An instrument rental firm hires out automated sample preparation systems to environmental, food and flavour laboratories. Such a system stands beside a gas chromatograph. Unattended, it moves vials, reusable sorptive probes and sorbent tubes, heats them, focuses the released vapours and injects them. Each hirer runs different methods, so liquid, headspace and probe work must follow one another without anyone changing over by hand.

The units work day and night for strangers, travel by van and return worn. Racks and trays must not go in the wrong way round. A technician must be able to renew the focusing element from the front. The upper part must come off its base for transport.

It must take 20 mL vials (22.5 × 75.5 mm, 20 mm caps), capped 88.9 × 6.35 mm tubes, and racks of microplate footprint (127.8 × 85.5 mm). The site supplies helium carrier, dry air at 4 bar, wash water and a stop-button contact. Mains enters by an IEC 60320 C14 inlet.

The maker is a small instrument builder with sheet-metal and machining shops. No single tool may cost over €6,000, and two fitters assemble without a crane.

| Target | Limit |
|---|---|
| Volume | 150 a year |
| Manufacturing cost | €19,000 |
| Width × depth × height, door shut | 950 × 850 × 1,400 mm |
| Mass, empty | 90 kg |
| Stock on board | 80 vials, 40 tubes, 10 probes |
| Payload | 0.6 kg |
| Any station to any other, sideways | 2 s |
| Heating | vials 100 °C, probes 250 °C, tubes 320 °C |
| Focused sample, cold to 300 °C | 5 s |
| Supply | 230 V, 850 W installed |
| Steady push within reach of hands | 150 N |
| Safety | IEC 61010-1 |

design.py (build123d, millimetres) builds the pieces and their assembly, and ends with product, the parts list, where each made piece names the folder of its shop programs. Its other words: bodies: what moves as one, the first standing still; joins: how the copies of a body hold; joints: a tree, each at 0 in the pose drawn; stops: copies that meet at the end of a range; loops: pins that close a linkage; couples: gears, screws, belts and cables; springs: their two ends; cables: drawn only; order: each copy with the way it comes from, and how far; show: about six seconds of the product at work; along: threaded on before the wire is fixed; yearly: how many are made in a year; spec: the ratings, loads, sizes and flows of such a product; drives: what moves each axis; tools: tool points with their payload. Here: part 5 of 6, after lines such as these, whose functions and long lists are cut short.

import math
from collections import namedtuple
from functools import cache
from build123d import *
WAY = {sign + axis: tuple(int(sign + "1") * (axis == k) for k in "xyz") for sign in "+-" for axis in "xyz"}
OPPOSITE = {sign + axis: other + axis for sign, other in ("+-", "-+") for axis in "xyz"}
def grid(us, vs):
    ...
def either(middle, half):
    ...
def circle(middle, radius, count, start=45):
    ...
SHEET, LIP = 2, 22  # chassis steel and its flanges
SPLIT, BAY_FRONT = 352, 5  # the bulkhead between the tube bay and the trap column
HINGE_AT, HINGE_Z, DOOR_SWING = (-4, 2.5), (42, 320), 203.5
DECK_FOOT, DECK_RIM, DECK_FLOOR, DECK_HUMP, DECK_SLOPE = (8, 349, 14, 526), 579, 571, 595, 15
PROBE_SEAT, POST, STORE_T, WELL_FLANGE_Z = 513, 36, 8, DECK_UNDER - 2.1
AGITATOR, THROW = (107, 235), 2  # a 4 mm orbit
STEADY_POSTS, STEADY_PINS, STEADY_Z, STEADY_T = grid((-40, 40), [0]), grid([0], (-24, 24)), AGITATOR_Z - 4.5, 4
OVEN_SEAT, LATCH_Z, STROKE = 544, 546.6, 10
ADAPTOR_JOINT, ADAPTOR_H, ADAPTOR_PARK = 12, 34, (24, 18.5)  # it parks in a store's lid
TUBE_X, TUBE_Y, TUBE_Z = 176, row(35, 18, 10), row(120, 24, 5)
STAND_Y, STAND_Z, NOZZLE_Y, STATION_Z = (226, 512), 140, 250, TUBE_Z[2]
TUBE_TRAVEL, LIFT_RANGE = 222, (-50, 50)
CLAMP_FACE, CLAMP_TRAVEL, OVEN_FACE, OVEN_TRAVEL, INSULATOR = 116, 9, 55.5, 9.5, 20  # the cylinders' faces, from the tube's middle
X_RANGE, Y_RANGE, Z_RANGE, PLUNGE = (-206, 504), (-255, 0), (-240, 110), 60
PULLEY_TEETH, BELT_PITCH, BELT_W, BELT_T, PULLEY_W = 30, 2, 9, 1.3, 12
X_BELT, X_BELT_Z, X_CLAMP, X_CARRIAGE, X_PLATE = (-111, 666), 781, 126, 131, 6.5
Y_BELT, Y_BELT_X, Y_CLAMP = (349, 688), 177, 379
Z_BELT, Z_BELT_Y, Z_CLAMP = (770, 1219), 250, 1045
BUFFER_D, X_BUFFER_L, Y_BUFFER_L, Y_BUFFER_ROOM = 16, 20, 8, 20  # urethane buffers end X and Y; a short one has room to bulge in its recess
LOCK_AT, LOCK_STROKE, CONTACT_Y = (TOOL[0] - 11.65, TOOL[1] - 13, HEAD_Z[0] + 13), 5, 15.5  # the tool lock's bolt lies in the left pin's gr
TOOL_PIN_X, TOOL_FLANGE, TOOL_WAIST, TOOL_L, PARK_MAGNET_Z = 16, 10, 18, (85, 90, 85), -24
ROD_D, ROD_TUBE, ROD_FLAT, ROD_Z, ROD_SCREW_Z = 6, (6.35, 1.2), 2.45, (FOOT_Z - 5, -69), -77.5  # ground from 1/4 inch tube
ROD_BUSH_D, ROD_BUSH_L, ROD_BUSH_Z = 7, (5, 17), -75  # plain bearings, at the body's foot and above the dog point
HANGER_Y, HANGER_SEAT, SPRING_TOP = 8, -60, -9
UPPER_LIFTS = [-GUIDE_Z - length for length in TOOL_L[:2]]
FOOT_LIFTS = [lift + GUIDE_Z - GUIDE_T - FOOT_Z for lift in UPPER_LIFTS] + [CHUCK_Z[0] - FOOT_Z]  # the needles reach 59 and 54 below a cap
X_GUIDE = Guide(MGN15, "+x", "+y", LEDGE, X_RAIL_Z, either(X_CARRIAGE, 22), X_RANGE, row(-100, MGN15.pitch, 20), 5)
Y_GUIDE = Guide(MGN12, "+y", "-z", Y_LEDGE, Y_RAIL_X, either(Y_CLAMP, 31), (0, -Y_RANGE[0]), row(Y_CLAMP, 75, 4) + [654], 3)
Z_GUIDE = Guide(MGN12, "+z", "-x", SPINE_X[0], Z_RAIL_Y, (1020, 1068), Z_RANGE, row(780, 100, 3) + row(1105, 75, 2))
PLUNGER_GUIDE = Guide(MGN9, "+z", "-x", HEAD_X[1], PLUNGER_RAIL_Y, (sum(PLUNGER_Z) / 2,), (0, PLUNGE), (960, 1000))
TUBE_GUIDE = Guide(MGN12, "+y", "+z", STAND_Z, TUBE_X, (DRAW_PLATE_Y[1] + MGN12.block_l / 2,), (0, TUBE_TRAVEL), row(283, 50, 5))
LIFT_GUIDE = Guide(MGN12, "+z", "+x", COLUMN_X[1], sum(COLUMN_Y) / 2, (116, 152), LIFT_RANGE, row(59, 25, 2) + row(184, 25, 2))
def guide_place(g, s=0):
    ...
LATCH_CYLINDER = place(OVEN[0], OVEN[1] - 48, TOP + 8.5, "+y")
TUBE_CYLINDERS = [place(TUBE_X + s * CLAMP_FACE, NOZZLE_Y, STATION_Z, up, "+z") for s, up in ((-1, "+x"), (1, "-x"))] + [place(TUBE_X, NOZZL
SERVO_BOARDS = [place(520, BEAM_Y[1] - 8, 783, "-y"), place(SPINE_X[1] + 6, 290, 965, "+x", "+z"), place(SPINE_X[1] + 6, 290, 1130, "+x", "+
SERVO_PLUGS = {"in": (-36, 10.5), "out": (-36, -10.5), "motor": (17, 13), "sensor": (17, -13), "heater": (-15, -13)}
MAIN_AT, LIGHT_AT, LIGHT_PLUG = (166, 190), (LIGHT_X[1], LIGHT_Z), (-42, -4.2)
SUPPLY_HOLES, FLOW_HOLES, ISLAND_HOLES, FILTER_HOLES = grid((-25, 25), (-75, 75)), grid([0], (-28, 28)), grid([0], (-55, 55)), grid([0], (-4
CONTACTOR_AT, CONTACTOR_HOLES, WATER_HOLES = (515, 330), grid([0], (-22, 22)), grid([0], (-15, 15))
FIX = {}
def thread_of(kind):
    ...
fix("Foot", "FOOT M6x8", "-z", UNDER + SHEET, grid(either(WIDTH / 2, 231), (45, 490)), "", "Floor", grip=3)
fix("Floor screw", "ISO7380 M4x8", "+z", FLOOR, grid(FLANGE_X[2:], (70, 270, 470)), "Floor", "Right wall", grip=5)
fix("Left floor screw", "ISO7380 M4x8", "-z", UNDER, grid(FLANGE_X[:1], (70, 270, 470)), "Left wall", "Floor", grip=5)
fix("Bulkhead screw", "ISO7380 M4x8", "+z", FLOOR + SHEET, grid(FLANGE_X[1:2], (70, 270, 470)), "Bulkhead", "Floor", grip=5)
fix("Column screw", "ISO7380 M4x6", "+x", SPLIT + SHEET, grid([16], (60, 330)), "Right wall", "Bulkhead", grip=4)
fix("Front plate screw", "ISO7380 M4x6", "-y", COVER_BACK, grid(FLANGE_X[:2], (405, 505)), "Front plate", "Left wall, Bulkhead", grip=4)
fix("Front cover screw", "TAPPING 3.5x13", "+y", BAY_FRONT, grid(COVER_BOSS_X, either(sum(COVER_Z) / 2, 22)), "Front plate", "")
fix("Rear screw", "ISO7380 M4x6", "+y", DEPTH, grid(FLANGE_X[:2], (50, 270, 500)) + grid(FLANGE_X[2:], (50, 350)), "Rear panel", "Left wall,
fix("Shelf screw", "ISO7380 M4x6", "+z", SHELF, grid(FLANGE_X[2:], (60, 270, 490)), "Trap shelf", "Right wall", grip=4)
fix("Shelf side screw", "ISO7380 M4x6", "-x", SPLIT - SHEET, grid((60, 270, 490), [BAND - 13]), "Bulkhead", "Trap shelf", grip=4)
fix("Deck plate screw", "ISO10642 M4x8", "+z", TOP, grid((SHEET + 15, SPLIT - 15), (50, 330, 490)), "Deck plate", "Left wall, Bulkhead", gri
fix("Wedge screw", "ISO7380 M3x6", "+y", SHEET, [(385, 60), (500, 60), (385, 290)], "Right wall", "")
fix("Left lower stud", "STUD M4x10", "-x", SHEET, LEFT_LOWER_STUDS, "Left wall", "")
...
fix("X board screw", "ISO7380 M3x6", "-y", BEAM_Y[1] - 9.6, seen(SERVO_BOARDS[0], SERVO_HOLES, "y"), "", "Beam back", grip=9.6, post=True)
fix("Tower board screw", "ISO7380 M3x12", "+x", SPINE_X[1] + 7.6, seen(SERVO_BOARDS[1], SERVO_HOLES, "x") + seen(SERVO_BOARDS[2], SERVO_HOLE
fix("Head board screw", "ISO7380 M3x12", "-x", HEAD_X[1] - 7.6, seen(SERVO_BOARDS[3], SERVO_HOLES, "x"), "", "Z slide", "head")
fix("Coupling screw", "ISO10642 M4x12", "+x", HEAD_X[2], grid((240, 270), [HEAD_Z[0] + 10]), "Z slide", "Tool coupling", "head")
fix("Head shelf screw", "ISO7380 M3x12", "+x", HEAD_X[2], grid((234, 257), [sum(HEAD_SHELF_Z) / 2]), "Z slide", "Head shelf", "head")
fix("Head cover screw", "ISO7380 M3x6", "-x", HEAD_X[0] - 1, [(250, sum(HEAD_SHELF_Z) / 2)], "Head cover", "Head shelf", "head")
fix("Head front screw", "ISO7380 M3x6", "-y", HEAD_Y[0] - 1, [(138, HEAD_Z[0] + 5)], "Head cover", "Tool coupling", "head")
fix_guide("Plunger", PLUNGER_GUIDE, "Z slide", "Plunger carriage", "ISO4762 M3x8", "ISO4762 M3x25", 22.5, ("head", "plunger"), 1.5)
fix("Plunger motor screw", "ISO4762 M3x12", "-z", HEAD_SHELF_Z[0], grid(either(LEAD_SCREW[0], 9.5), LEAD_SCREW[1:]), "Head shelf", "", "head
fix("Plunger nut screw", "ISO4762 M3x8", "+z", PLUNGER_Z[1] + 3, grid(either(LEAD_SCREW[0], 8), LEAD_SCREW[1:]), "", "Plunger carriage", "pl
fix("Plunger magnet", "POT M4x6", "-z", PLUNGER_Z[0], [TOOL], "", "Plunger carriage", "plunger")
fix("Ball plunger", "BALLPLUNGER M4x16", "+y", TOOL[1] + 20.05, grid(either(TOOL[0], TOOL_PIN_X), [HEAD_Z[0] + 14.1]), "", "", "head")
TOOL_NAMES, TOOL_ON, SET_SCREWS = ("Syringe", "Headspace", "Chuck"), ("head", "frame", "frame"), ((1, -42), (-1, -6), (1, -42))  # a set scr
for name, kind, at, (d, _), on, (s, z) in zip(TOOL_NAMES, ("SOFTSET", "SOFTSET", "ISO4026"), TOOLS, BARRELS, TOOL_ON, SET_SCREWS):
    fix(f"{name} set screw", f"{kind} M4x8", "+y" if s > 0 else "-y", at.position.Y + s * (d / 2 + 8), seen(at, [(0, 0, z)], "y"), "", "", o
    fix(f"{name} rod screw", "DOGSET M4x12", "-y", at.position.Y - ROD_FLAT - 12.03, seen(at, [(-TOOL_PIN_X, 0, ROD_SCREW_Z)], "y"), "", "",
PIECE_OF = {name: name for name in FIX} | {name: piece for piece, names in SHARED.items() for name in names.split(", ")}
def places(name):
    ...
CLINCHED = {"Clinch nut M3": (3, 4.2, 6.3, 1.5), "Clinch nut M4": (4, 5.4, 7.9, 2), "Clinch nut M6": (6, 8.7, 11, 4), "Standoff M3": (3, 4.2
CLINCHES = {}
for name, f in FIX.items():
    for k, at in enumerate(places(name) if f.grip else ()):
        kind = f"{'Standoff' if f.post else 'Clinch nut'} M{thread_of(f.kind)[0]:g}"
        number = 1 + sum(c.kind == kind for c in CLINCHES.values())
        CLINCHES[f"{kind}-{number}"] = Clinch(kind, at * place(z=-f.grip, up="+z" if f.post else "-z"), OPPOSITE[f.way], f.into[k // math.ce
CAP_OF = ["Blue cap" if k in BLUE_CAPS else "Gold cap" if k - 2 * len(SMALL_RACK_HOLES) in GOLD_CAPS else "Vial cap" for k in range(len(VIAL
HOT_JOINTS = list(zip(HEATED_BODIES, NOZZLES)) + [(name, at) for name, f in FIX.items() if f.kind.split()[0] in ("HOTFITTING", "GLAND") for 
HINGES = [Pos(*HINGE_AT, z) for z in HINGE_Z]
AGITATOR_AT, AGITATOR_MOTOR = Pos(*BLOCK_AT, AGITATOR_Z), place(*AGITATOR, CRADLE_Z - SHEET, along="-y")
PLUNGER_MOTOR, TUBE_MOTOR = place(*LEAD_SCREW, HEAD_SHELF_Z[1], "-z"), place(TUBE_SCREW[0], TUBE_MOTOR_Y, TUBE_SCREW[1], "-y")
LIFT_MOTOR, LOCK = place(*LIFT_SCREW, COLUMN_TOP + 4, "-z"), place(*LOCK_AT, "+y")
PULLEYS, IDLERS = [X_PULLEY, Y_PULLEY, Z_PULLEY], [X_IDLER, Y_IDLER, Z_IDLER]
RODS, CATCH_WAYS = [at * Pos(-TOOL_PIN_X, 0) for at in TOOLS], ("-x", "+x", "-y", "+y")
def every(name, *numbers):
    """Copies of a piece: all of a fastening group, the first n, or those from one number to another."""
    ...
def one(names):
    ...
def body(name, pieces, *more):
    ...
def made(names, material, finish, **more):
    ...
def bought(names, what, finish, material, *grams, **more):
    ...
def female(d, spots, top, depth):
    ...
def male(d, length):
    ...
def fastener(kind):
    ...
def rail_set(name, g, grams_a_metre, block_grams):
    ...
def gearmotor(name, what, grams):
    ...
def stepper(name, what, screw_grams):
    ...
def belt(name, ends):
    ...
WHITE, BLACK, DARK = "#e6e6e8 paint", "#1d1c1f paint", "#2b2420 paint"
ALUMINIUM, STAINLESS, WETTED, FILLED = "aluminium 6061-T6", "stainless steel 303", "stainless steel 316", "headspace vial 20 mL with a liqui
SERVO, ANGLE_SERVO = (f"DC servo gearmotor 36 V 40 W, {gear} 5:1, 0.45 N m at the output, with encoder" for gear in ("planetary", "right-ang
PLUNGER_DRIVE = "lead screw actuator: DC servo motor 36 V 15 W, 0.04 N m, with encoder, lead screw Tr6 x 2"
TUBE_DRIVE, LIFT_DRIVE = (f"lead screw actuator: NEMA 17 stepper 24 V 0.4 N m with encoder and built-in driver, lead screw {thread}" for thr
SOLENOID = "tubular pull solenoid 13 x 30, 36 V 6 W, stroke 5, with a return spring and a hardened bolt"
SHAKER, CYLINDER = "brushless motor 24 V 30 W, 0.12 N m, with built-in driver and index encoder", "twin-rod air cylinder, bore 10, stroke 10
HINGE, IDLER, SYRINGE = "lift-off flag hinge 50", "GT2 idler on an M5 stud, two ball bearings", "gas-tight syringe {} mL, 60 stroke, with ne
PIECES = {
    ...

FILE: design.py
    **made("Lift column, Lift slide, Magazine base, Left magazine side, Right magazine side, Tray guide, Tray carriage, Bridge, Tube tray", ALUMINIUM, "aluminium"),
    **made("Small rack, Rack plate", "acetal (POM)", "#e6d9c2 plastic"),
    **made("Steady slide", "phenolic laminate", "#6b4423 plastic"), **made("Agitator jacket", "felt", "#3a3a3c plastic"),
    **made("Eccentric, Steady post, Wash chamber, Probe chuck", STAINLESS, "steel"), **made("Valve block, Oven liner", WETTED, "steel"),
    **made("Inlet adaptor", WETTED, "steel", threads=[{**male(6, 5)[0], "from": [0, 0, ADAPTOR_JOINT], "to": [0, 0, ADAPTOR_JOINT + 5]}]), **made("Adaptor head", STAINLESS, "steel", threads=female(6, [(0, 0)], ADAPTOR_JOINT, 6.5)),
    **made("Tool body, Headspace body", ALUMINIUM, "aluminium", threads=female(6, grid(either(0, TOOL_PIN_X), [0]), 0, -9)), **made("Tool pin", STAINLESS, "steel", threads=male(6, 8)),
    **made("Probe stem", STAINLESS, "steel", threads=female(3, [(0, 0)], 0, 8)), **made("Probe tip", WETTED, "steel", threads=male(3, -6)),
    **made("Nozzle block", WETTED, "steel", threads=female(5, [(0, 0)], 14, -5.5)), **made("Nozzle", WETTED, "steel", threads=male(5, 5.5)),
    **made("Guide rod", "mild steel S235", "blackened steel"), **made("Guide pin", "cold-heading steel C10C", "blackened steel"),
    **made("Guide spring, Ejector", "stainless steel 304", "steel"),
    **made("Main board, Light board, Servo board", "FR4", "green plastic"),
    **{PIECE_OF[name]: fastener(f.kind) for name, f in FIX.items()},
    **{name: {"bought": FIX[name].kind, "material": "stainless steel 304"} for name in ("Tube oven screw", "Valve block screw", "Trap block screw")},  # they carry little heat

    **rail_set("X", X_GUIDE, 1060, 60), **rail_set("Y", Y_GUIDE, 650, 34), **rail_set("Z", Z_GUIDE, 650, 34), **rail_set("Plunger", PLUNGER_GUIDE, 380, 16), **rail_set("Tube", TUBE_GUIDE, 650, 34), **rail_set("Lift", LIFT_GUIDE, 650, 34),
    **gearmotor("X", ANGLE_SERVO, 430), **gearmotor("Y", SERVO, 370), **gearmotor("Z", ANGLE_SERVO + " and holding brake of 0.5 N m there", 500),
    **bought("X buffer", f"urethane buffer {BUFFER_D} x {X_BUFFER_L}, 80 Shore A", "black rubber", "polyurethane rubber", 5), **bought("Y buffer", f"urethane buffer {BUFFER_D} x {Y_BUFFER_L}, 90 Shore A", "black rubber", "polyurethane rubber", 2),
    **belt("X", X_BELT), **belt("Y", Y_BELT), **belt("Z", Z_BELT),
    **bought("Pulley", "GT2 pulley, 30 teeth, bore 6", "aluminium", ALUMINIUM, 9, threads=[{"male": False, "d": 3, "pitch": 0.5, "from": [9, 0, PULLEY_W / 2], "to": [3, 0, PULLEY_W / 2]}]),
    "Pulley set screw": {"bought": "ISO4026 M3x4"},
    **bought("Idler stud", IDLER, "steel", "steel", 5, threads=male(5, 5)), **bought("Z idler stud", IDLER, "steel", "steel", 6, threads=male(5, 12)), **bought("Idler wheel", IDLER, "aluminium", ALUMINIUM, 10),
    **bought("Plunger motor", PLUNGER_DRIVE, "black paint", "steel", 130, threads=female(3, circle((0, 0), 9.5, 2, 0), 0, -6)), **bought("Plunger lead screw", PLUNGER_DRIVE, "steel", "steel", 22), **bought("Plunger nut", PLUNGER_DRIVE, "brass", "phosphor bronze", 9),
    **stepper("Tube", TUBE_DRIVE, 54), **stepper("Lift", LIFT_DRIVE, 44), **bought("Lock coil, Lock bolt", SOLENOID, "steel", "steel", 18, 5),
    **bought("Agitator motor", SHAKER, "black paint", "steel", 240, threads=female(3, circle((0, 0), 16, 4), 0, -6)), **bought("Agitator shaft", SHAKER, "steel", "steel", 6),
    "Agitator inner ring": {"bought": "BEARING 6001"}, "Agitator outer ring": {"bought": "BEARING 6001"},
    **bought("Air cylinder", CYLINDER, "aluminium", ALUMINIUM, 75), **bought("Cylinder rods", CYLINDER, "steel", "steel", 35, threads=female(3, PLATE_SPOTS, 8, -7)),
    **bought("Hinge leaf, Hinge flag", HINGE, WHITE, "steel", 20, 16),
    "Door magnet": {"bought": "MAGNET 8x8"}, "Tray magnet": {"bought": "MAGNET 6x6"}, **{f"{name} magnet": {"bought": "MAGNET 6x3"} for name in ("Home", "Nose", "Park")},
    "Rack pin": {"bought": "ISO2338 4x8"}, "Rack key pin": {"bought": "ISO2338 5x8"}, "Post dowel": {"bought": "ISO2338 4x16"}, "Steady pin": {"bought": "ISO2338 5x12"}, "Striker screw": {"bought": "ISO10642 M3x8"},
    "Wedge insert": {"bought": "INSERT M3x4"}, "Lid insert": {"bought": "INSERT M3x4"}, "Deck guard screw": {"bought": "ISO7380 M3x8", "finish": "blackened steel"}, "Deck guard nut": {"bought": "ISO4032 M3"},
    **{kind: {"bought": f"CLINCH M{d}" if outside > hole else f"STANDOFF M{d}x{height}"} for kind, (d, hole, outside, height) in CLINCHED.items()},
    "Nozzle seal": {"bought": "ORING 3x1.5", "material": "rubber FKM"}, "Well seal": {"bought": "ORING 6x1.5", "material": "rubber FKM"},
    **bought("Sealing washer", "sealing ring 5 x 7.5 x 1, DIN 7603 A, annealed copper, gold plated", "brass", "copper", 0.2),
    "Oven seal": {"bought": "ORING 6x1.5", "material": "rubber FKM"}, "Status lamp": {"bought": "LED 3", "finish": "#2fe070 plastic"},
    **bought("24 V supply", "enclosed power supply 230 V to 24 V 500 W, with terminal cover", "zinc steel", "steel", 1300, threads=female(4, SUPPLY_HOLES, 0, 7)),
    **bought("36 V supply", "enclosed power supply 230 V to 36 V 350 W, with terminal cover", "zinc steel", "steel", 760, threads=female(4, SUPPLY_HOLES, 0, 7)),
    **bought("Mains inlet", "IEC 60320 C14 inlet 250 V 10 A with two-pole switch, fuse and filter", "black plastic", "PBT-GF30 V0", 70),
    **bought("Panel socket", "D-sub panel socket, 9 poles, with M3 bushes", "steel", "steel", 12, threads=female(3, grid((-12.5, 12.5), [0]), -SHEET, -5)),
    **bought("Earth lug", "ring terminal M4", "steel", "copper", 0.3), **bought("Lock washer", "serrated lock washer M4, DIN 6798 A", "zinc steel", "spring steel", 0.2),
    **bought("Grommet", "grommet 12.5 x 8", "black rubber", "silicone", 1), **bought("Drain grommet", "grommet 17 x 12.5", "black rubber", "rubber", 1.5),
    **bought("Contactor", "miniature contactor, coil 24 V 3 W, three forcibly guided poles, 20 A at 24 V each and at 36 V two in series", "grey plastic", "PBT-GF30 V0", 220, threads=female(4, CONTACTOR_HOLES, 0, 7)),
    **bought("Water valve", "two-way solenoid valve for water, 24 V 4 W, shut at rest, with a 6 mm push-in inlet", "black plastic", "stainless steel 316", 140, threads=female(4, WATER_HOLES, 0, 7)),
    **bought("Purge valve", "two-way solenoid valve 24 V 2 W, shut at rest, with a 0.06 orifice: 0.13 L/min of air at 4 bar", "black plastic", "stainless steel 316", 70, threads=female(4, WATER_HOLES, 0, 7)),
    **bought("Split filter", "charcoal filter cartridge for 1/16 inch line", "aluminium", ALUMINIUM, 70, threads=female(4, FILTER_HOLES, 0, 7)),
    **bought("Trap fan", "fan 120 x 25, 24 V 5 W", "black plastic", "PBT-GF30", 160), **bought("Rear fan", "fan 60 x 15, 24 V 2 W", "black plastic", "PBT-GF30", 40),
    **bought("Valve bank", "bank of four three-way solenoid valves 24 V 2 W", "steel", "stainless steel 316", 620, threads=female(4, grid((-56, 56), [0]), 0, 8)),
    **bought("Valve island", "valve island 24 V, RS-485: one gas valve and six bistable 5/2 air valves", "aluminium", ALUMINIUM, 650, threads=female(4, ISLAND_HOLES, 0, 7)),
    **bought("Flow controller", "mass flow controller 2 to 500 mL/min, 24 V, RS-485", "aluminium", "stainless steel 316", 450, threads=female(4, FLOW_HOLES, 0, 7)),
    **bought("Peltier cooler", "two-stage thermoelectric cooler 30 x 30, 12 V 36 W", "white plastic", "ceramic", 16),
    **bought("Heated valve", "inert five-port valve cartridge with its seals, air operated, to 250 C", "steel", "stainless steel 316", 130),
    **bought("Inlet selector", "inert three-port valve cartridge with its seals, air operated, to 250 C", "steel", "stainless steel 316", 130),
    **bought("Focusing trap", "quartz focusing trap 3 x 2 x 191, bed 60", "clear", "glass", 2),
    **bought("Trap heater", "thin-walled tube heater 3.4 x 3.1 x 94, 24 V 150 W, with ceramic head, thermocouple and thermal cut-out", "steel", "stainless steel 304", 3),
    **bought("Trap union", "reducing union 3 mm to 1/16 inch, with an O-ring gland", "steel", "stainless steel 316", 14),
    **bought("Syringe heater", "heating sleeve 18 x 14.1 x 75 in an insulating jacket, 36 V 30 W, with thermistor and thermal fuse", "#b5651d plastic", "silicone", 14),
    **bought("Tool contact", "spring contact block 8 x 14, four poles, 2 A", "black plastic", "PBT-GF30", 1.5), **bought("Contact pad", "contact pad 8 x 4, four poles, gold plated", "brass", "PBT-GF30", 0.5),
    **bought("Cable clamp", "self-adhesive flat cable clamp 14 x 14", "white plastic", "PA6", 0.5),
    **bought("Cartridge heater", "cartridge heater 6 x 40, 24 V 60 W, with thermocouple and thermal cut-out, set in high-temperature cement", "steel", "stainless steel 304", 8),
    **bought("Home sensor", "Hall switch 3 to 24 V, potted, 14 x 6 x 5", "black plastic", "PBT-GF30", 2),
    **bought("Door sensor", "coded-magnet safety switch 36 x 26 x 13, 24 V 0.4 A, shut within 5 of its key", "black plastic", "PBT-GF30", 25), **bought("Door key", "coded magnet 36 x 26 x 13 for a safety switch", "black plastic", "PBT-GF30", 20),
    **{name: bought(name, f"polymer plain bearing 6 x 7 x {length}, dry running, to 150 C", "#d9cf9a plastic", "PPS-GF40", 0.015 * length)[name] for name, length in zip(("Lower rod bush", "Upper rod bush"), ROD_BUSH_L)},
    **bought("Cable bush", "flanged cable bush 9 x 7.6 x 7", "black plastic", "PA6", 0.2), **bought("Leg bush", "flanged cable bush 16 x 14.4 x 12", "black plastic", "PA6", 0.6), **bought("Spine bush", "flanged cable bush 16 x 14.4 x 7", "black plastic", "PA6", 0.4),
    **bought("Stay spacer", "spacer 10 x 5.5 x 4", "blackened steel", "steel", 1.7), **bought("Oven insulator", "steatite spacer 6 x 3.4 x 20", "white plastic", "ceramic", 1), **bought("Foot pad", "spacer 16 x 9 x 7", "white plastic", "PA6", 1),
    **bought("Board spacer", "spacer 6 x 3.4 x 6", "white plastic", "PA6", 0.2), **bought("Trap bush", "ceramic spacer 12 x 8 x 3", "white plastic", "ceramic", 1), **bought("Insulating post", "ceramic spacer 8 x 4.5 x 10", "white plastic", "ceramic", 1),
    **bought("Post", "round spacer 8 x 36, tapped M4", "steel", "stainless steel 303", 11, threads=female(4, [(0, 0)], 0, POST)),
    **bought("Vial magnet", "ring magnet 16 x 9 x 7, coated", "white plastic", "steel", 7),
    **bought("Ball catch", "smooth spring ball plunger 4 x 5, ball 3, 4 to 8 N", "steel", "stainless steel 304", 0.3),
    **bought("Syringe", SYRINGE.format(0.5), "clear", "glass", 12), **bought("Syringe plunger", SYRINGE.format(0.5), "steel", "stainless steel 420", 8),
    **bought("Headspace syringe", SYRINGE.format(5), "clear", "glass", 18), **bought("Headspace plunger", SYRINGE.format(5), "steel", "stainless steel 420", 12),
    **bought("Septum", "pre-pierced septum 5 x 4", "red rubber", "silicone", 0.1), **bought("Sorbent sleeve", "PDMS tube 3 x 2.2, 20 long", "white rubber", "silicone", 0.1),
    **bought("Sorbent tube", "sorbent tube 88.9 x 6.35 with two caps", "steel", "stainless steel 316", 18, prop=True),
    **bought("Vial", "headspace vial 20 mL, 22.5 x 75.5", "clear", "glass", 15, prop=True), **bought("Wash vial", "headspace vial 10 mL, 22.5 x 46", "clear", "glass", 10, prop=True),
    **{n: bought(n, "crimp cap 20 with septum", finish, "steel", 2, prop=True)[n] for n, finish in (("Vial cap", "steel"), ("Wash vial cap", "steel"), ("Gold cap", "#d4a017 paint"), ("Blue cap", "#1670d8 paint"))},
    **bought("Filled vial", FILLED, "clear", "glass", 15, prop=True), **bought("Amber sample", FILLED, "#d39a1a plastic", "water", 7, prop=True), **bought("Red sample", FILLED, "#a02c30 plastic", "water", 6, prop=True),
}

FEET, GUIDES = [f"{name.lower()} foot" for name in TOOL_NAMES], [f"{name.lower()} guide" for name in TOOL_NAMES[:2]]
FOOT_RINGS, TOOL_BODIES = one("Foot pad, Vial magnet-1, Vial magnet-2"), one("Tool body-1, Headspace body, Tool body-2")


def tray(k):
    return one(f"Tube tray-{k}, Tray magnet-{k}, Tray striker-{k}") + every("Striker screw", 2 * k - 1, 2 * k) + every("Sorbent tube", 10 * k - 9, 10 * k)


def washers(*names):
    return [f"Sealing washer-{k}" for k, (name, at) in enumerate(HOT_JOINTS, 1) if name in names]


# The tool in use is listed with the head and the parked ones with the frame, each with its plunger or ejector; the tray in use is listed with the carriage and the others with the magazine
BODIES = {
    "frame": [],
    "cross carriage": body("cross carriage", "X carriage, X belt clamp, Y post, Y belt clamp", every("Belt cap", 2), every("X block", 2), every("Y block", 2), every("Home magnet", 2), every("Post dowel", 2), every("Cable clamp", 2, 3)),
    "arm": body("arm", "Arm, Arm cap, Y rail, Y motor, Motor plate, Y belt, Tower bracket, Spine, Left shell, Right shell, Tower cap, Tower sole, Tower rib, Window, Z rail, Z motor, Z belt, Idler stud-2, Z idler stud, Spine bush", every("Servo board", 2, 3), every("Board spacer", 4), every("Home sensor", 2, 3), every("Cable clamp", 4, 5), every("Y buffer", 2)),
    "head": body("head", "Z slide, Z belt clamp, Belt cap-3, Lower rod bush, Upper rod bush, Tool coupling, Lock coil, Tool contact, Head shelf, Head cover, Plunger rail, Plunger motor, Servo board-4, Tool body, Guide pin, Park magnet, Syringe, Home magnet-3, Cable clamp-6", every("Z block", 2), every("Board spacer", 5, 6), every("Tool pin", 2)),
    "plunger": body("plunger", "Plunger carriage, Plunger block, Plunger nut, Syringe plunger"),
    "plunger screw": one("Plunger lead screw"),
    "lock bolt": one("Lock bolt"),
    **{f"{axis} pulley": one(f"{axis} motor shaft, Pulley-{k}, Pulley set screw-{k}") for k, axis in enumerate("XYZ", 1)},
    **{f"{axis} idler": [f"Idler wheel-{k}"] for k, axis in enumerate("XYZ", 1)},
    **{name: one(f"Guide rod-{k}, Guide spring-{k}, Guide foot-{k}, {ring}") for k, (name, ring) in enumerate(zip(FEET, FOOT_RINGS), 1)},
    **{name: one(f"Needle guide-{k}, Guide pin-{k + 3}") for k, name in enumerate(GUIDES, 1)},
    "door": body("door", "Door, Hinge stile, Catch stile, Door magnet, Door key", every("Hinge flag", 2)),
    "eccentric": body("eccentric", "Eccentric, Agitator shaft", every("Agitator inner ring", 2)),
    "agitator block": one("Agitator block, Agitator jacket, Cartridge heater") + every("Agitator outer ring", 2) + every("Steady pin", 2),
    "steady slide": one("Steady slide"),
    "latch": body("latch", "Latch, Cylinder rods-4"),
    "magazine": body("magazine", "Lift slide, Lift nut, Magazine base, Magazine top, Left magazine side, Right magazine side", every("Lift block", 2), every("Tray magnet", 6, 10), *map(tray, (1, 2, 4, 5))),
    "lift screw": one("Lift lead screw"),
    "tray carriage": body("tray carriage", "Tray carriage, Draw plate, Tube block, Tube nut, Home magnet-4", tray(3)),
    "tube screw": one("Tube lead screw"),
    "inlet nozzle": body("inlet nozzle", "Cylinder rods-1, Nozzle block-1, Nozzle-1, Nozzle seal-1", every("Oven insulator", 2), washers("inlet nozzle", "Inlet nozzle fitting")),
    "outlet nozzle": body("outlet nozzle", "Cylinder rods-2, Nozzle block-2, Nozzle-2, Nozzle seal-2, Cartridge heater-4", every("Oven insulator", 3, 4), washers("outlet nozzle", "Outlet nozzle fitting")),
    "tube oven": body("tube oven", "Cylinder rods-3, Tube oven, Cartridge heater-5", every("Oven insulator", 5, 6)),
}


def joint(name, kind, on, moves, at, way, travel=None, **more):
    at = at.position if isinstance(at, Location) else at
    return {"name": name, "type": kind, "on": on, "moves": moves, "at": list(at), "axis": WAY[way], **({"range": list(travel)} if travel else {}), **more}


BELT_AXES = list(zip("XYZ", ("frame", "arm", "arm"), ("+y", "+z", "+x"), PULLEYS, IDLERS))
FIRST_TUBE = {"tube tray": NOZZLE_Y - TUBE_Y[-1]}
JOINTS = [
    joint("X", "slide", "frame", "cross carriage", guide_place(X_GUIDE, X_CARRIAGE), "+x", X_RANGE),
    joint("Y", "slide", "cross carriage", "arm", guide_place(Y_GUIDE, Y_CLAMP), "+y", Y_RANGE),
    joint("Z", "slide", "arm", "head", guide_place(Z_GUIDE, Z_CLAMP), "+z", Z_RANGE, after={"X": -137}),  # a tool has room for the whole stroke beside the cabinet; over the deck the controller ends it
    joint("plunger", "slide", "head", "plunger", guide_place(PLUNGER_GUIDE, PLUNGER_GUIDE.blocks[0]), "+z", (0, PLUNGE)),
    joint("plunger screw", "hinge", "head", "plunger screw", PLUNGER_MOTOR, "+z"),
    *[joint(f"{axis} pulley", "hinge", on, f"{axis} pulley", pulley, way) for axis, on, way, pulley, idler in BELT_AXES],
    *[joint(f"{axis} idler", "hinge", on, f"{axis} idler", idler * Pos(0, 0, 6), way) for axis, on, way, pulley, idler in BELT_AXES],
    joint("tool lock", "slide", "head", "lock bolt", LOCK, "-y", (0, LOCK_STROKE)),
    *[joint(name, "slide", on, name, at * Pos(0, HANGER_Y, HANGER_SEAT - 10), "+z", (0, lift), holds_by="load") for name, on, at, lift in zip(GUIDES, TOOL_ON, RODS, UPPER_LIFTS)],
    *[joint(name, "slide", on, name, at * Pos(0, 0, ROD_SCREW_Z), "+z", (0, lift), **{"after": {GUIDES[k]: UPPER_LIFTS[k]}} if k < 2 else {}) for k, (name, on, at, lift) in enumerate(zip(FEET, TOOL_ON, RODS, FOOT_LIFTS))],
    joint("door", "hinge", "frame", "door", HINGES[0] * Pos(0, 0, 35), "-z", (0, DOOR_SWING), lifts_off=True, holds_by=["Door magnet-1", "Bulkhead-1"]),
    joint("agitator", "hinge", "frame", "eccentric", AGITATOR_MOTOR, "+z"),
    joint("agitator block", "hinge", "eccentric", "agitator block", AGITATOR_AT * Pos(0, 0, 8), "+z"),
    joint("steady slide", "slide", "frame", "steady slide", (AGITATOR[0] + STEADY_POSTS[0][0], AGITATOR[1], STEADY_Z + STEADY_T / 2), "+x", (0, 2 * THROW)),
    joint("latch", "slide", "frame", "latch", LATCH_CYLINDER, "+y", (0, STROKE)),
    joint("tube tray", "slide", "frame", "tray carriage", guide_place(TUBE_GUIDE, TUBE_GUIDE.blocks[0]), "+y", (0, TUBE_TRAVEL)),
    joint("tube screw", "hinge", "frame", "tube screw", TUBE_MOTOR, "+y"),
    joint("lift", "slide", "frame", "magazine", guide_place(LIFT_GUIDE, sum(LIFT_GUIDE.blocks) / 2), "+z", LIFT_RANGE, after={"tube tray": TUBE_TRAVEL}),
    joint("lift screw", "hinge", "frame", "lift screw", LIFT_MOTOR, "+z"),
    *[joint(name, "slide", "frame", name, at, way, (0, travel), after=FIRST_TUBE) for name, at, way, travel in zip(HEATED_BODIES, TUBE_CYLINDERS, ("+x", "-x", "-z"), (CLAMP_TRAVEL, CLAMP_TRAVEL, OVEN_TRAVEL))],
]
RAILS = (("Z", "Z", Z_RANGE, 2), ("plunger", "Plunger", (0, PLUNGE), 1), ("tube tray", "Tube", (0, TUBE_TRAVEL), 1), ("lift", "Lift", LIFT_RANGE, 2))
STOPS = [
    *[{"joint": name, "at": at, "between": [piece, f"{name} buffer-{k}"]} for name, piece, ends in (("X", "X carriage-1", X_RANGE), ("Y", "Y post-1", Y_RANGE[::-1])) for k, at in enumerate(ends, 1)],
    *[{"joint": name, "at": at, "between": [f"{part} block-{b}", f"{part} buffer-{k}"]} for name, part, ends, last in RAILS for at, b, k in zip(ends, (1, last), (1, 2))],
    *[{"joint": name, "at": at, "between": [f"Cylinder rods-{k}", f"Air cylinder-{k}"]} for k, name in enumerate((*HEATED_BODIES, "latch"), 1) for at in (0, STROKE)[: 1 + (name == "latch")]],
    *[{"joint": name, "at": at, "between": [piece, "Sorbent tube-30"]} for name, at, piece in zip(HEATED_BODIES, (CLAMP_TRAVEL, CLAMP_TRAVEL, OVEN_TRAVEL), one("Nozzle-1, Nozzle-2, Tube oven"))],
    *[{"joint": "tool lock", "at": at, "between": one("Lock bolt, Lock coil")} for at in (0, LOCK_STROKE)],
    *[{"joint": name, "at": at, "between": [piece, TOOL_BODIES[k]]} for k, name in enumerate(GUIDES) for at, piece in ((0, f"Guide pin-{k + 4}"), (UPPER_LIFTS[k], f"Needle guide-{k + 1}"))],
    *[{"joint": name, "at": 0, "between": [f"Guide rod-{k}", f"Rod screw-{k}"]} for k, name in enumerate(FEET, 1)],
    *[{"joint": name, "at": lift, "between": [f"Guide foot-{k}", above]} for k, (name, lift, above) in enumerate(zip(FEET, FOOT_LIFTS, one("Needle guide-1, Needle guide-2, Probe chuck")), 1)],
    {"joint": "door", "at": 0, "between": ["Door magnet-1", "Bulkhead-1"]},
    {"joint": "door", "at": DOOR_SWING, "between": ["Door-1", "Left upper panel-1"]},
]
TURN_A_MM = 360 / (PULLEY_TEETH * BELT_PITCH)
COUPLES = [
    *[{"follows": f"{axis} pulley", "drive": axis, "ratio": s * TURN_A_MM, "between": [f"Pulley-{k}", f"{axis} belt clamp-1"], "belt": f"{axis} belt-1"} for k, (axis, s) in enumerate(zip("XYZ", (1, 1, -1)), 1)],
    *[{"follows": f"{axis} idler", "drive": f"{axis} pulley", "between": [f"Idler wheel-{k}", f"Pulley-{k}"], "belt": f"{axis} belt-1"} for k, axis in enumerate("XYZ", 1)],
    {"follows": "plunger screw", "drive": "plunger", "ratio": -180, "between": ["Plunger lead screw-1", "Plunger nut-1"], "unit": True},
    {"follows": "tube screw", "drive": "tube tray", "ratio": -90, "between": ["Tube lead screw-1", "Tube nut-1"], "unit": True},
    {"follows": "lift screw", "drive": "lift", "ratio": -180, "between": ["Lift lead screw-1", "Lift nut-1"], "unit": True},
]
DRIVES = [
    *[{"joint": axis, "by": one(f"{axis} motor, {axis} motor shaft"), "rated": 45, "peak": 65, "speed": speed, "brake": axis == "Z"} for axis, speed in zip("XYZ", (500, 400, 300))],  # held to 65 N by current limits, so that all three together stay under 150 N
    {"joint": "plunger", "by": one("Plunger motor, Plunger lead screw"), "rated": 40, "peak": 90, "speed": 100},
    {"joint": "agitator", "by": one("Agitator motor, Agitator shaft"), "rated": 0.1, "peak": 0.25, "speed": 3600},
    {"joint": "tube tray", "by": one("Tube motor, Tube lead screw"), "rated": 60, "peak": 120, "speed": 50},
    {"joint": "lift", "by": one("Lift motor, Lift lead screw"), "rated": 120, "peak": 240, "speed": 25},
    {"joint": "tool lock", "by": one("Lock coil, Lock bolt"), "rated": 2, "peak": 4, "speed": 100},
    *[{"joint": name, "by": [f"Air cylinder-{k}", f"Cylinder rods-{k}"], "rated": 50, "peak": 60, "speed": 30} for k, name in enumerate((*HEATED_BODIES, "latch"), 1)],
]


def joined(how, firsts, seconds):
    """Pairs two lists of copies; a single copy pairs with all of the others."""
    firsts, seconds = (one(c) if isinstance(c, str) else c for c in (firsts, seconds))
    return [[a, b, how] for a, b in zip(firsts, seconds * len(firsts) if len(seconds) == 1 else seconds)]


CAPS = [f"{kind}-{CAP_OF[: k + 1].count(kind)}" for k, kind in enumerate(CAP_OF)] + every("Wash vial cap", 5)
GLASS = every("Filled vial", 4) + every("Vial", 86) + every("Wash vial", 5)
JOINS = [
    *joined("weld", every("Left lower stud"), "Left lower panel"), *joined("weld", every("Left upper stud"), "Left upper panel"), *joined("weld", every("Right stud"), "Right panel"), *joined("weld", every("Corner stud"), "Corner panel"),
    *joined("glue", "Green light bar, Blue light bar, Pale light bar", "Right wall"),
    *joined("glue", every("Cover boss", 2), "Front cover"), *joined("glue", "Hinge stile, Catch stile", "Door"), *joined("glue", "Door magnet, Door key", "Catch stile, Door"),
    *joined("glue", "Front rib, Rear rib, Lid boss-1, Lid boss-2", "Trap hood"), *joined("glue", every("Nose boss", 2), "Trap nose"), *joined("glue", every("Deck boss", 4), "Deck"), *joined("snap", every("Deck boss", 4), "Deck plate"),
    *joined("glue", every("Nose magnet", 8), ["Nose boss-1"] * 2 + ["Nose boss-2"] * 2 + ["Front rib-1"] * 4), *joined("magnet", every("Nose magnet", 4), every("Nose magnet", 5, 8)),
    *joined("glue", every("X buffer", 2) + every("Y buffer", 2), "Left beam cap, Right beam cap, Tower bracket, Arm cap"),
    *joined("glue", "Window", "Left shell"), *joined("glue", "Status lamp", "Right beam cap"), *joined("snap", "Grommet, Drain grommet", "Rear panel"),
    *[[name, f"{c.sheet}-1", "press"] for name, c in CLINCHES.items()], *joined("press", every("Wedge insert", 3), "Wedge"), *joined("press", every("Lid insert", 2), every("Lid boss", 2)),  # the inserts are set hot
    *joined("glue", every("Cartridge heater", 5), "Agitator block, Oven block, Valve block, Nozzle block-2, Tube oven"), *joined("glue", "Trap heater", "Trap bush"),  # set in ceramic cement
    *joined("glue", every("Home magnet", 4), "X belt clamp, Y belt clamp, Z belt clamp, Tray carriage"), *joined("press", every("Nozzle seal", 2), every("Nozzle", 2)),
    *joined("glue", every("Peltier cooler", 2), "Heat sink"), *joined("glue", every("Home sensor", 4), "Beam, Arm, Spine, Tube stand"), *joined("glue", "Agitator jacket", "Agitator block"),
    *joined("glue", "Cable bush-1, Cable bush-2, Spine bush, Leg bush", "Bay guard, Bay guard, Spine, Right wall"), *joined("glue", every("Trap bush", 2), "Cold box"),
    *joined("glue", every("Cable clamp", 6), "Beam, X carriage, Y post, Arm, Spine, Z slide"), *joined("glue", "Lock coil, Tool contact", "Tool coupling"), *joined("glue", "Syringe heater, Contact pad", "Headspace body"),
    *joined("press", every("Agitator inner ring", 2), "Eccentric"), *joined("press", every("Agitator outer ring", 2) + every("Steady pin", 2), "Agitator block"), *joined("press", every("Post dowel", 2), "X carriage"),
    *joined("press", every("Rack pin", 6) + every("Rack key pin", 6), 2 * (["Tray holder-1"] * 3 + ["Tray holder-2"] * 3)), *joined("press", every("Ball catch", 4), "Probe chuck"),
    *joined("press", every("Sorbent sleeve", 12), every("Probe tip", 12)), *joined("press", every("Lower rod bush", 3) + every("Upper rod bush", 3), 2 * TOOL_BODIES),
    *joined("glue", every("Guide foot", 3), every("Guide rod", 3)), *joined("glue", every("Needle guide", 2), every("Guide pin", 4, 5)), *joined("glue", FOOT_RINGS, every("Guide foot", 3)), *joined("rests", "Ejector", "Probe chuck"),
    *joined("glue", every("Park magnet", 6), TOOL_BODIES + ["Park arm-1"] * 3), *joined("magnet", "Syringe plunger", "Plunger magnet"),
    *joined("clamp", every("Claw", 7) + every("Claw jaw", 7) + one("Wide claw, Wide claw jaw"), "Beam"),
    *joined("rests", TOOL_BODIES[1:], "Park arm"), *joined("rests", "Inlet adaptor", "Oven liner"), *joined("rests", every("Probe stem", 12), every("Probe well", 12)),
    *joined("rests", "Large rack, Small rack-1, Small rack-2, Rack plate", "Tray holder-1, Tray holder-2, Tray holder-2, Tray holder-2"),
    *joined("glue", every("Tray magnet", 10), every("Tube tray", 5) + ["Left magazine side-1"] * 5), *joined("magnet", "Tray striker-3", "Draw magnet"),
    *[[f"Tray magnet-{k}", f"Tray magnet-{k + 5}", "magnet"] for k in (1, 2, 4, 5)],
    *joined("rests", every("Sorbent tube", 50), [t for t in every("Tube tray", 5) for y in TUBE_Y]),
    *joined("rests", GLASS, ["Small rack-1"] * 15 + ["Small rack-2"] * 15 + ["Large rack-1"] * 60 + ["Wash module-1"] * 5), *joined("crimp", CAPS, GLASS),
]


def put(what, way="+z", travel=100, **more):
    return [{"put": one(what) if isinstance(what, str) else what, "from": WAY[way], "travel": travel, **more}]


def moved(what, *path):
    return [{"put": one(what) if isinstance(what, str) else what, "path": path}]

def fasten(names, *numbers):
    return [step for n in names.split(", ") for step in put(every(n, *numbers), FIX[n].way, thread_of(FIX[n].kind)[-1] + FIX[n].sink + 6)]


def aside(name, way, travel, *steps):
    """Builds a group on the bench and puts it in."""
    return [{"group": name, "steps": sum(steps, [])}, *put([f"@{name}"], way, travel)]


def eased(name, path, *steps):
    """The same, by several straight moves."""
    return [{"group": name, "steps": sum(steps, [])}, *moved([f"@{name}"], *path)]


def wound(name):
    return [{"put": one(name), "in_place": "wound"}]


def guide_steps(name, count, way, travel=30):
    return put(one(f"{name} rail") + every(f"{name} block", count), way, travel)


def nutted(sheet):
    """A sheet, and the nuts and standoffs that are pressed into it."""
    own = {name: c.way for name, c in CLINCHES.items() if c.sheet == sheet}
    return sum([put([name for name in own if own[name] == way], way, 12) for way in sorted(set(own.values()))], put(sheet))


def earthed(sheet):
    lugs = [name for name in EARTHED for at in places(f"{name} earth screw")]
    return [step for piece in ("Earth lug", "Lock washer") for step in put([f"{piece}-{k}" for k, name in enumerate(lugs, 1) if name == sheet], EARTHED[sheet][0], 10)] + fasten(f"{sheet} earth screw")


def sealed(names):
    """Hot fittings, each on its sealing washer."""
    return [step for name in names.split(", ") for step in put(washers(name), FIX[name].way, 10) + fasten(name)]


def belt_clamp_steps(k, axis, back):
    """A clamp takes the two ends of its belt on the bench, and then its cap."""
    return put(f"{axis} belt clamp") + put(f"Home magnet-{k}", back, 10) + put(f"Belt cap-{k}", OPPOSITE[back], 10) + fasten(f"{axis} belt screw")


def studded(panel, stud, way):
    return aside(panel.lower(), way, 40, put(panel), put(every(stud), "+x" if way == "-x" else "-x", 14))


def stood_off(k, piece, way, *steps):
    """A cylinder, with what it carries on two insulators, goes on the bridge."""
    name = HEATED_BODIES[k - 1]
    return aside(name, "-y", 50, put(f"Air cylinder-{k}, Cylinder rods-{k}"), put(every("Oven insulator", 2 * k - 1, 2 * k), way, 30), put(piece, way, 30), fasten(f"{name.capitalize()} screw"), *steps)


def nozzle_steps(k, way):
    return put(washers(HEATED_BODIES[k - 1]), way, 10) + put(f"Nozzle-{k}", way, 20) + put(f"Nozzle seal-{k}", way, 10) + sealed(f"{HEATED_BODIES[k - 1].capitalize()} fitting")


def leg_steps(k, side, way):
    """A leg and its claw go on their wall while it lies on the bench."""
    screws = (2 * k - 1, 2 * k)
    return sum([put(f"{side} leg bracket", way, 40), fasten(f"{side} bracket screw"), put(("Left leg", "Leg")[k - 1], way, 40), fasten(f"{side} leg screw"), fasten("Leg foot screw", *screws), put(f"Claw-{k}", "+z", 40), fasten("Leg claw screw", *screws)], [])


def drive_steps(axis, k, way):
    """A gearmotor's pulley goes on its flat."""
    screw_way = {"X": "+x", "Y": "+y", "Z": "+z"}[axis]
    return put(f"Pulley-{k}", way, 30) + put(f"Pulley set screw-{k}", screw_way, 12)


def tool(k, insert, way, travel):
    name = TOOL_NAMES[k - 1]
    upper = put(f"Guide pin-{k + 3}", "+z", 130) + put(f"Needle guide-{k}", "-z", 60) if k < 3 else []
    return aside(f"tool {k}", way, travel, put(TOOL_BODIES[k - 1]), put(f"Upper rod bush-{k}", "-z", 40), put(f"Lower rod bush-{k}", "-z", 10), put(f"Park magnet-{k}", "+x", 20), insert, fasten(f"{name} set screw"), put(f"Guide rod-{k}", "-z", 100), fasten(f"{name} rod screw"), upper,
                 put(f"Guide foot-{k}", "-z", 20), put(FOOT_RINGS[k - 1], "-z", 20), put(f"Guide spring-{k}", "+z", 170), put(f"Guide pin-{k}", "+z", 90), put(every("Tool pin", 2 * k - 1, 2 * k), "+z", 20))


def clawed(name, k, claw_screws, way, wide=False):
    """A module gets its claw and jaw, and slides on to the beam's dovetail."""
    claw_name, jaw_name = ("Wide claw", "Wide claw jaw") if wide else (f"Claw-{k}", f"Claw jaw-{k}")
    return aside(f"module {k}", way, 600, put(name), put(claw_name, "+z", 40), claw_screws, put(jaw_name, "-y", 40), fasten("Jaw screw", k, k))


LIFT = aside(
    "lift", "+z", 540, put("Lift column"), guide_steps("Lift", 2, "+x"), fasten("Lift rail screw, Lift buffer"), put("Lift slide", "+x", 20), fasten("Lift block screw"),
    aside("magazine", "+x", 100, put("Magazine base"), put("Left magazine side, Right magazine side", "+z", 20), put("Magazine top"), put("Lift nut", "-z", 20), fasten("Magazine base screw, Magazine top screw, Lift nut screw"), put(every("Tray magnet", 6, 10), "+x", 20)),
    fasten("Lift slide screw"), aside("lift drive", "+z", 210, put("Lift motor, Lift lead screw"), put("Lift motor plate", "-z", 210), fasten("Lift motor screw")), fasten("Column top screw"))
TUBE_MODULE = eased(
    "tube module", [(0, 6, 0), (0, 0, 10), (-400, 0, 0)], nutted("Tube stand"), aside("tube motor bracket", "-z", 150, nutted("Tube motor bracket")), put("Valve island"), fasten("Valve island screw, Tube bracket screw with thread lock"),
    guide_steps("Tube", 1, "+z"), fasten("Tube rail screw, Tube buffer"), put("Home sensor-4"), put(every("Tray guide", 2)), fasten("Tray guide screw"),
    aside("tray carriage", "+z", 100, put("Tray carriage"), put("Home magnet-4", "-z", 10), put("Draw plate", "-y", 20), fasten("Draw plate screw, Draw magnet"), put("Tube nut", "-y", 20)), fasten("Tube block screw, Tube nut screw"),
    put("Tube motor, Tube lead screw", "+y", 260), fasten("Tube motor screw"),
    aside("station", "+z", 100, put("Bridge"), stood_off(1, "Nozzle block-1", "+x", nozzle_steps(1, "+x")), stood_off(2, "Nozzle block-2", "-x", nozzle_steps(2, "-x"), put("Cartridge heater-4", "+z", 50)),
          stood_off(3, "Tube oven", "-z", put("Cartridge heater-5", "+x", 60)), fasten("Clamp cylinder screw")), fasten("Bridge screw"))
TRAP_MODULE = aside(
    "trap module", "+z", 400, nutted("Trap shelf"), put("Heat sink"), fasten("Heat sink screw"), put(every("Peltier cooler", 2)), put("Trap block"), fasten("Trap block screw"), put("Cold box"), fasten("Cold box screw"), put("Trap bush-1", "-y", 10), put("Trap bush-2", "+y", 10),
    put(every("Insulating post", 2)), eased("valve", [(0, 12, 0), (0, 0, 100)], put("Valve block"), put("Heated valve, Inlet selector, Cartridge heater-3"), fasten("Valve set screw, Selector set screw"), sealed("Sample fitting, Bypass fitting, Trap fitting, Split fitting, Column fitting")), fasten("Valve block screw"),
    put("Split filter"), fasten("Filter screw"), aside("trap fan", "-z", 150, nutted("Fan bracket"), put("Trap fan", "-y", 40), fasten("Fan screw"), put("Fan duct", "+y", 20), fasten("Duct screw")), fasten("Fan bracket screw"),
    aside("exhaust", "-z", 80, nutted("Exhaust duct")), fasten("Exhaust duct screw"), put("Trap heater", "-y", 110), put("Focusing trap", "-y", 220), put("Trap union", "-y", 20), put("Trap bracket", "-y", 20), fasten("Trap bracket screw"), put("Light board", "-y", 20), fasten("Light board screw"))
# The bearings are pressed on to the eccentric by their inner rings, and then into the warmed block by their outer rings, with a sleeve that passes over the eccentric
CRANK = aside("crank", "-z", 30, put("Eccentric"), *[put(f"Agitator inner ring-{k}, Agitator outer ring-{k}", "+z", 30) for k in (1, 2)])
STATIONS = aside(
    "stations", "+z", 400, put("Deck plate"), aside("store", "-z", 100, put("Probe store"), put(every("Probe well", 12)), put(every("Well seal", 12), "+z", 30)), fasten("Store screw"),
    aside("agitator", "-z", 150, put("Agitator cradle"), put("Agitator motor, Agitator shaft", "-z", 40), fasten("Agitator motor screw with thread lock"), put(every("Steady post", 2)), fasten("Steady screw"), put("Steady slide"),
          aside("shaker", "+z", 100, put("Agitator block"), CRANK, put(every("Steady pin", 2), "-z", 20), put("Cartridge heater-1", "-y", 50), wound("Agitator jacket")), fasten("Eccentric set screw")),
    fasten("Cradle screw"), put(every("Post", 8)), fasten("Post screw"), put("Store lid-1, Store lid-2, Agitator lid"), fasten("Lid screw"),
    put("Oven head"), put("Oven liner", "+z", 120), fasten("Liner set screw"), put("Oven seal", "+z", 20), put("Oven block", "-z", 70), fasten("Oven set screw"), sealed("Oven inlet fitting, Oven outlet fitting"), put("Cartridge heater-2", "-z", 50),
    aside("latch drive", "+z", 50, put("Air cylinder-4, Cylinder rods-4"), put("Latch", "+y", 20), fasten("Latch screw")), fasten("Latch cylinder screw"), put("Latch cover"), fasten("Oven head screw"),
    put("Wash chamber", "+z", 120), fasten("Wash chamber screw, Jet fitting"))
WRAP_WAY = (0, -math.cos(math.radians(DECK_SLOPE)), math.sin(math.radians(DECK_SLOPE)))
CABINET = [
    nutted("Floor"), fasten("Foot"), put("Door sensor", "+z", 20), fasten("Door switch screw"),
    aside("right side", "+x", 260, nutted("Right wall"), earthed("Right wall"), studded("Right panel", "Right stud", "+x"), studded("Corner panel", "Corner stud", "+x"), fasten("Right panel nut"), aside("wedge", "-y", 30, put("Wedge"), put(every("Wedge insert", 3), "+y", 10)), fasten("Wedge screw"),
          moved("Green light bar, Blue light bar, Pale light bar", (0, 12, 0), (0, 0, 60)), leg_steps(2, "Right", "+x"), put("Leg bush", "-x", 20)), fasten("Floor screw"), earthed("Floor"),
    put(every("Flow controller", 2) + one("Contactor, Purge valve"), "+z", 400), fasten("Flow controller screw, Contactor screw, Purge valve screw"),
    aside("gas panel", "-x", 600, put("Gas bracket"), put("Valve bank, Fitting block-1", "-y", 70), fasten("Valve bank screw, Front block screw, Front block inlet, Front block outlet")), fasten("Gas bracket screw"),
    aside("electrics", "+z", 560, nutted("Bulkhead"), earthed("Bulkhead"), put("24 V supply, 36 V supply", "+x", 50), fasten("24 V supply screw, 36 V supply screw"), put("Main board", "+x", 20), fasten("Main board screw")),
    fasten("Bulkhead screw, Column screw"), TRAP_MODULE, fasten("Shelf screw, Shelf side screw"), LIFT, fasten("Column foot screw"),
    eased("bay guard", [(0, 0, 10), (-400, 0, 0)], nutted("Bay guard"), put(every("Cable bush", 2), "-y", 20)), fasten("Guard foot screw"), TUBE_MODULE, fasten("Stand screw"),
    aside("left side", "-x", 100, nutted("Left wall"), studded("Left lower panel", "Left lower stud", "-x"), studded("Left upper panel", "Left upper stud", "-x"), fasten("Left panel nut"),
          put(every("Stay spacer", 2), "-x", 20), leg_steps(1, "Left", "-x"), fasten("Leg stay screw")), fasten("Left floor screw"),
    *[aside(f"tray {k}", "-y", 300, put(f"Tube tray-{k}"), put(f"Tray magnet-{k}", "-x", 10), put(f"Tray striker-{k}", "+y", 15), put(every("Striker screw", 2 * k - 1, 2 * k), "+y", 15), put(every("Sorbent tube", 10 * k - 9, 10 * k), "+z", 20)) for k in range(1, 6)],
    put(every("Hinge leaf", 2), "-y", 40), fasten("Hinge screw"),
    aside("door", "+z", 30, put("Door"), put("Hinge stile, Catch stile", "+y", 50), put("Door magnet, Door key", "+y", 30), put(every("Hinge flag", 2), "+y", 20), fasten("Door screw")),
    put("Front plate", "-y"), fasten("Front plate screw, Guard top screw"), aside("front cover", "-y", 100, put("Front cover"), put(every("Cover boss", 2), "+y", 60)), fasten("Front cover screw"), STATIONS, fasten("Deck plate screw"),
    aside("deck", "+z", 100, put("Deck"), put(every("Deck boss", 4), "-z", 60), put("Deck guard"), moved(every("Deck guard screw", 5), [15 * v for v in WRAP_WAY]), moved(every("Deck guard nut", 5), [-8 * v for v in WRAP_WAY])),
]
# The hood goes on last, and comes off the finished machine the same way: up by 55 and forward, under the tray holders
HOOD = [
    eased("trap cover", [(0, 0, 55), (0, -560, 0)], put("Trap hood"), put("Front rib, Rear rib", "-z", 160), put(every("Nose magnet", 5, 8), "-y", 20), *[aside(f"lid boss {k}", "-z", 20, put(f"Lid boss-{k}"), put(f"Lid insert-{k}", "+z", 10)) for k in (1, 2)]),
    fasten("Trap cover screw"), moved("Valve lid", (0, 0, 5), (0, 300, 0)), fasten("Valve lid screw"),
    aside("nose", "-y", 40, put("Trap nose"), put(every("Nose boss", 2), "+y", 40), put(every("Nose magnet", 4), "+y", 20)),
]
HEAD_UNIT = aside(
    "head", "-x", 100, put("Z slide"), aside("z clamp", "+x", 20, belt_clamp_steps(3, "Z", "+y")), fasten("Z clamp screw"), put("Cable clamp-6", "+x", 20), guide_steps("Plunger", 1, "-x"), fasten("Plunger rail screw, Plunger buffer"),
    aside("plunger drive", "-x", 60, put("Head shelf"), put("Plunger motor, Plunger lead screw", "+z", 120), fasten("Plunger motor screw"),
          aside("plunger carriage", "-z", 60, put("Plunger carriage"), put("Plunger nut", "+z", 20), fasten("Plunger nut screw, Plunger magnet"))), fasten("Plunger block screw, Head shelf screw"),
    put("Tool coupling", "-z", 60), fasten("Coupling screw"), put("Tool contact", "-z", 20), tool(1, put("Syringe, Syringe plunger", "+z", 180), "-z", 40), fasten("Ball plunger"), put("Lock coil, Lock bolt", "-y", 70))
TOWER = aside(
    "z axis", "-x", 120, put("Spine"), guide_steps("Z", 2, "-x"), fasten("Z rail screw, Z buffer"), put("Cable clamp-5", "-x", 20), put("Z motor, Z motor shaft", "-x", 40), fasten("Z motor screw"), drive_steps("Z", 3, "+x"), put("Z idler stud, Idler wheel-3, Home sensor-3, Spine bush", "+x", 20), fasten("Z idler nut"),
    put(every("Board spacer", 4), "+x", 20), put(every("Servo board", 2, 3), "+x", 20), fasten("Tower board screw"), HEAD_UNIT, fasten("Z block screw"), wound("Z belt"),
    put(every("Board spacer", 5, 6), "-x", 60), put("Servo board-4", "-x", 60), fasten("Head board screw"), put("Head cover", "-x", 70), fasten("Head cover screw, Head front screw"))
ARM = aside(
    "arm", "+z", 160, put("Arm"), guide_steps("Y", 2, "+y", 400), fasten("Y rail screw"), put("Home sensor-2, Cable clamp-4", "+y", 330),
    aside("y drive", "+z", 40, put("Y motor, Y motor shaft"), put("Motor plate", "-z", 30), fasten("Y motor screw"), drive_steps("Y", 2, "-z")), fasten("Y plate screw"),
    aside("arm cap", "+y", 50, put("Arm cap"), put("Y buffer-2", "-y", 30), put("Idler stud-2, Idler wheel-2", "+z", 20)), fasten("Arm cap screw"), wound("Y belt"),
    aside("y post", "-z", 100, put("Y post"), aside("y clamp", "+z", 30, belt_clamp_steps(2, "Y", "+x")), fasten("Y clamp screw"), put("Cable clamp-3", "+x", 10)), fasten("Y block screw"),
    aside("tower bracket", "-y", 100, put("Tower bracket"), put("Y buffer-1", "+y", 20)), fasten("Tower bracket screw"), put("Tower rib"), fasten("Tower rib screw"),
    TOWER, fasten("Spine screw"), put("Tower sole", "-z", 120), fasten("Sole screw"), aside("left shell", "+z", 520, put("Left shell"), put("Window", "-x", 80)), put("Right shell", "+x", 60), put("Tower cap", "+z", 40),
    fasten("Left shell screw, Right shell screw, Tower cap screw"))
X_SLIDER = one("X carriage, Cable clamp-2") + every("X block", 2) + every("X block screw") + every("Post dowel", 2)
PORTAL = eased(
    "portal", [(0, -5, 0), (0, 0, 450)], put("Beam"), put("Home sensor-1, Cable clamp-1", "+y"),
    aside("x guide", "-x", 850, guide_steps("X", 2, "+y"), put("X carriage", "+y"), fasten("X block screw"), put(every("Post dowel", 2), "+z", 20), put("Cable clamp-2", "-z", 10)), fasten("X rail screw", 5), fasten("X rail screw", 8, 20),
    put(every("X rail screw", 6, 7), "+y", 16, aside=dict.fromkeys(X_SLIDER, (120, 0, 0))),  # the carriage is run aside for the two screws behind it
    fasten("Left beam stop, Right beam stop"),
    put("Idler stud-1, Idler wheel-1", "+y"),
    aside("x drive", "+y", 100, put("X motor, X motor shaft"), put("X motor mount", "-y", 30), fasten("X motor screw"), drive_steps("X", 1, "-y")), fasten("X plate screw"), wound("X belt"),
    eased("x clamp", [(60, 0, 0), (0, 100, 0)], belt_clamp_steps(1, "X", "-z")), fasten("X clamp screw"),  # it takes the belt's two ends beside the carriage, and is drawn under it
    aside("beam back", "+y", 60, nutted("Beam back"), put("Servo board-1", "-y", 20), fasten("X board screw")), fasten("Beam back screw"),
    clawed("Wash module", 3, fasten("Wash claw screw"), "-x"), *[clawed(f"Hanger-{k}", k + 3, fasten("Hanger claw screw", 2 * k - 1, 2 * k), "+x") for k in (1, 2, 3)])
ORDER = sum([
    *CABINET, PORTAL, put("Claw jaw-1", "-x", 140), put("Claw jaw-2", "+x", 140), fasten("Jaw screw", 2),
    clawed("Hanger-4", 7, fasten("Hanger claw screw", 7, 8), "+x"), clawed("Park arm", 8, fasten("Park claw screw") + put(every("Park magnet", 4, 6), "-x", 20), "-x", True),
    aside("left cap", "-x", 40, put("Left beam cap"), put("X buffer-1", "+x", 20)), aside("lamp cap", "+x", 40, put("Right beam cap"), put("X buffer-2", "-x", 20), put("Status lamp", "+y", 10)), fasten("Left cap screw, Right cap screw"),
    aside("rear", "+y", 100, nutted("Rear panel"), earthed("Rear panel"), put(every("Rear fan", 2) + every("Panel socket", 3) + one("Fitting block-2, Water valve"), "-y", 40), put("Mains inlet, Grommet, Drain grommet", "+y", 50),
          fasten("Rear fan screw, Rear fan nut, Rear block screw, Rear block inlet, Rear block outlet, Inlet screw, Socket screw, Water valve screw")),
    fasten("Rear screw"), ARM, fasten("Y post screw"),
    *[aside(f"holder {k}", "-y", 340, put(f"Tray holder-{k}"), put(every("Rack pin", 3 * k - 2, 3 * k) + every("Rack key pin", 3 * k - 2, 3 * k), "+z", 20)) for k in (1, 2)], fasten("Holder screw"), *HOOD,
    tool(2, put("Syringe heater", "-z", 90) + put("Contact pad", "+z", 10) + put("Headspace syringe, Headspace plunger", "+z", 180), "-x", 100),
    tool(3, aside("chuck", "-z", 180, put("Probe chuck"), *[put(f"Ball catch-{k}", way, 10) for k, way in enumerate(CATCH_WAYS, 1)]) + put("Ejector", "+z", 150), "-x", 100),
    aside("adaptor", "+z", 60, put("Inlet adaptor"), put("Septum", "+z", 10), put("Adaptor head", "+z", 20)),
    *[aside(f"probe {k}", "+z", 150, put(f"Probe tip-{k}"), put(f"Sorbent sleeve-{k}", "-z", 30), put(f"Probe stem-{k}", "+z", 10)) for k in range(1, 13)],
    aside("rack plate", "+z", 40, put("Rack plate"), fasten("Rack clamp screw")),
    put("Large rack, Small rack-1, Small rack-2", "+z", 40), put(GLASS + every("Amber sample", 2) + every("Red sample", 2), "+z", 40), put(CAPS, "+z", 10),
], [])


def cable(d, finish, *way, bend=0):
    """A run from corner to corner, each rounded; a body's name holds for the corners after it."""
    corners, on = [], "frame"
    for item in way:
        if isinstance(item, str):
            on = item
        elif not corners or (Vector(item) - corners[-1][1]).length:
            corners.append((on, Vector(item)))
    through = []
    for k, ((first, a), (second, b)) in enumerate(zip(corners, corners[1:])):
        heading, inset = (b - a).normalized(), min(bend or 3.5 * d, (b - a).length / 2)
        for name, p in ((first, a + heading * (inset * (k > 0))), (second, b - heading * (inset * (k < len(corners) - 2)))):
            if not through or (p - Vector(through[-1][1])).length > 0.1:
                through.append([name, [round(v, 2) for v in p], [round(v, 3) for v in heading]])
    return {"d": d, "finish": finish, "through": through}


def from_main(d, plug, x, *way):
    """A lead that leaves a plug of the main board and turns at x."""
    y, z = MAIN_AT[0] + plug[0], MAIN_AT[1] + plug[1]
    first = next(c for c in way if not isinstance(c, str))
    return cable(d, LEAD, (SPLIT + 14, y, z), (x, y, z), (x, y, first[2]), *way)


def servo(k, plug, out=0):
    """A plug of a servo board, or a point so far beyond the board's edge. The bus plugs open towards the board's end."""
    u, v = SERVO_PLUGS[plug]
    return tuple((SERVO_BOARDS[k - 1] * (Pos(u - out, v, 5) if plug in ("in", "out") else Pos(u, v + math.copysign(out, v), 8))).position)


def twin(run, shift=0.55):
    """Two cores side by side."""
    return [{**run, "through": [[on, [round(v + s, 2) for v in p], way] for on, p, way in run["through"]]} for s in (-shift, shift)]


def line(*way):
    return cable(1.6, "steel", *way)


LEAD, EARTH, AIR, FLAT, LAGGED = "black rubber", "green plastic", "blue plastic", "white plastic", "grey plastic"
# Rails. Mains 230 V, 4 A: fused, switched inlet to both supplies; earth to a post of its own on the floor, and from three more to bulkhead, right wall and rear panel. 24 V, 20 A: supply to the main board, which staggers its zones.
# 36 V, 9.7 A: supply, contactor, the main board's 10 A fuse, up the right leg and from servo board to servo board on two 8.5 A contacts a pole, with the RS-485 pair.
# 24 V for the base's drives, 2.7 A: the bus plugs' fuse, the contactor's third pole, and from there to the agitator and the valve island; lift and tray motors lie behind a relay as well, whose coil the door's safety switch feeds.
# The contactor's coil is fed through the stop loop at the rear socket, which takes the laboratory's stop button or a link. When it drops, all motors and the valve island are dead, no cylinder can be switched, and the Z brake shuts.
# Main board, heated zones (a fuse, a MOSFET and a thermocouple input each): agitator, oven, valve, outlet nozzle, tube oven (2.5 A each), trap (6.3 A while it fires), Peltier pair (3 A), the two sample lines (1.7 A).
# Main board, bus plugs behind one fuse: fans and purge valve, valve bank, flow controllers, agitator (own driver) and valve island, tray sensor, light board, host, the chromatograph's ready and start.
# Main board, inner plugs: the contactor's third pole; lift and tray motors (own drivers); door switch.
# Main board, side plugs: water valve and draw magnet; contactor and stop loop.
# Servo boards (H-bridge, 2.9 A peak): 1 drives X and the status lamp, 2 Y, 3 Z and its brake, 4 the plunger, its magnet, the tool lock and the syringe heater; each reads its encoder, 1 to 3 a home sensor, and 4 the syringe's thermistor.
# A home sensor's cable has three cores and the light board's four; the syringe's heater and its thermistor have a pair each.
# The plunger and the lift find their homes at their stops. On X, Y and Z the encoder's cores are drawn inside the motor's cable
CABLES = [
    cable(6, LEAD, (444, 500, 80), (444, 470, 80), (444, 470, 298), (372, 470, 298), (372, 470, 270)),
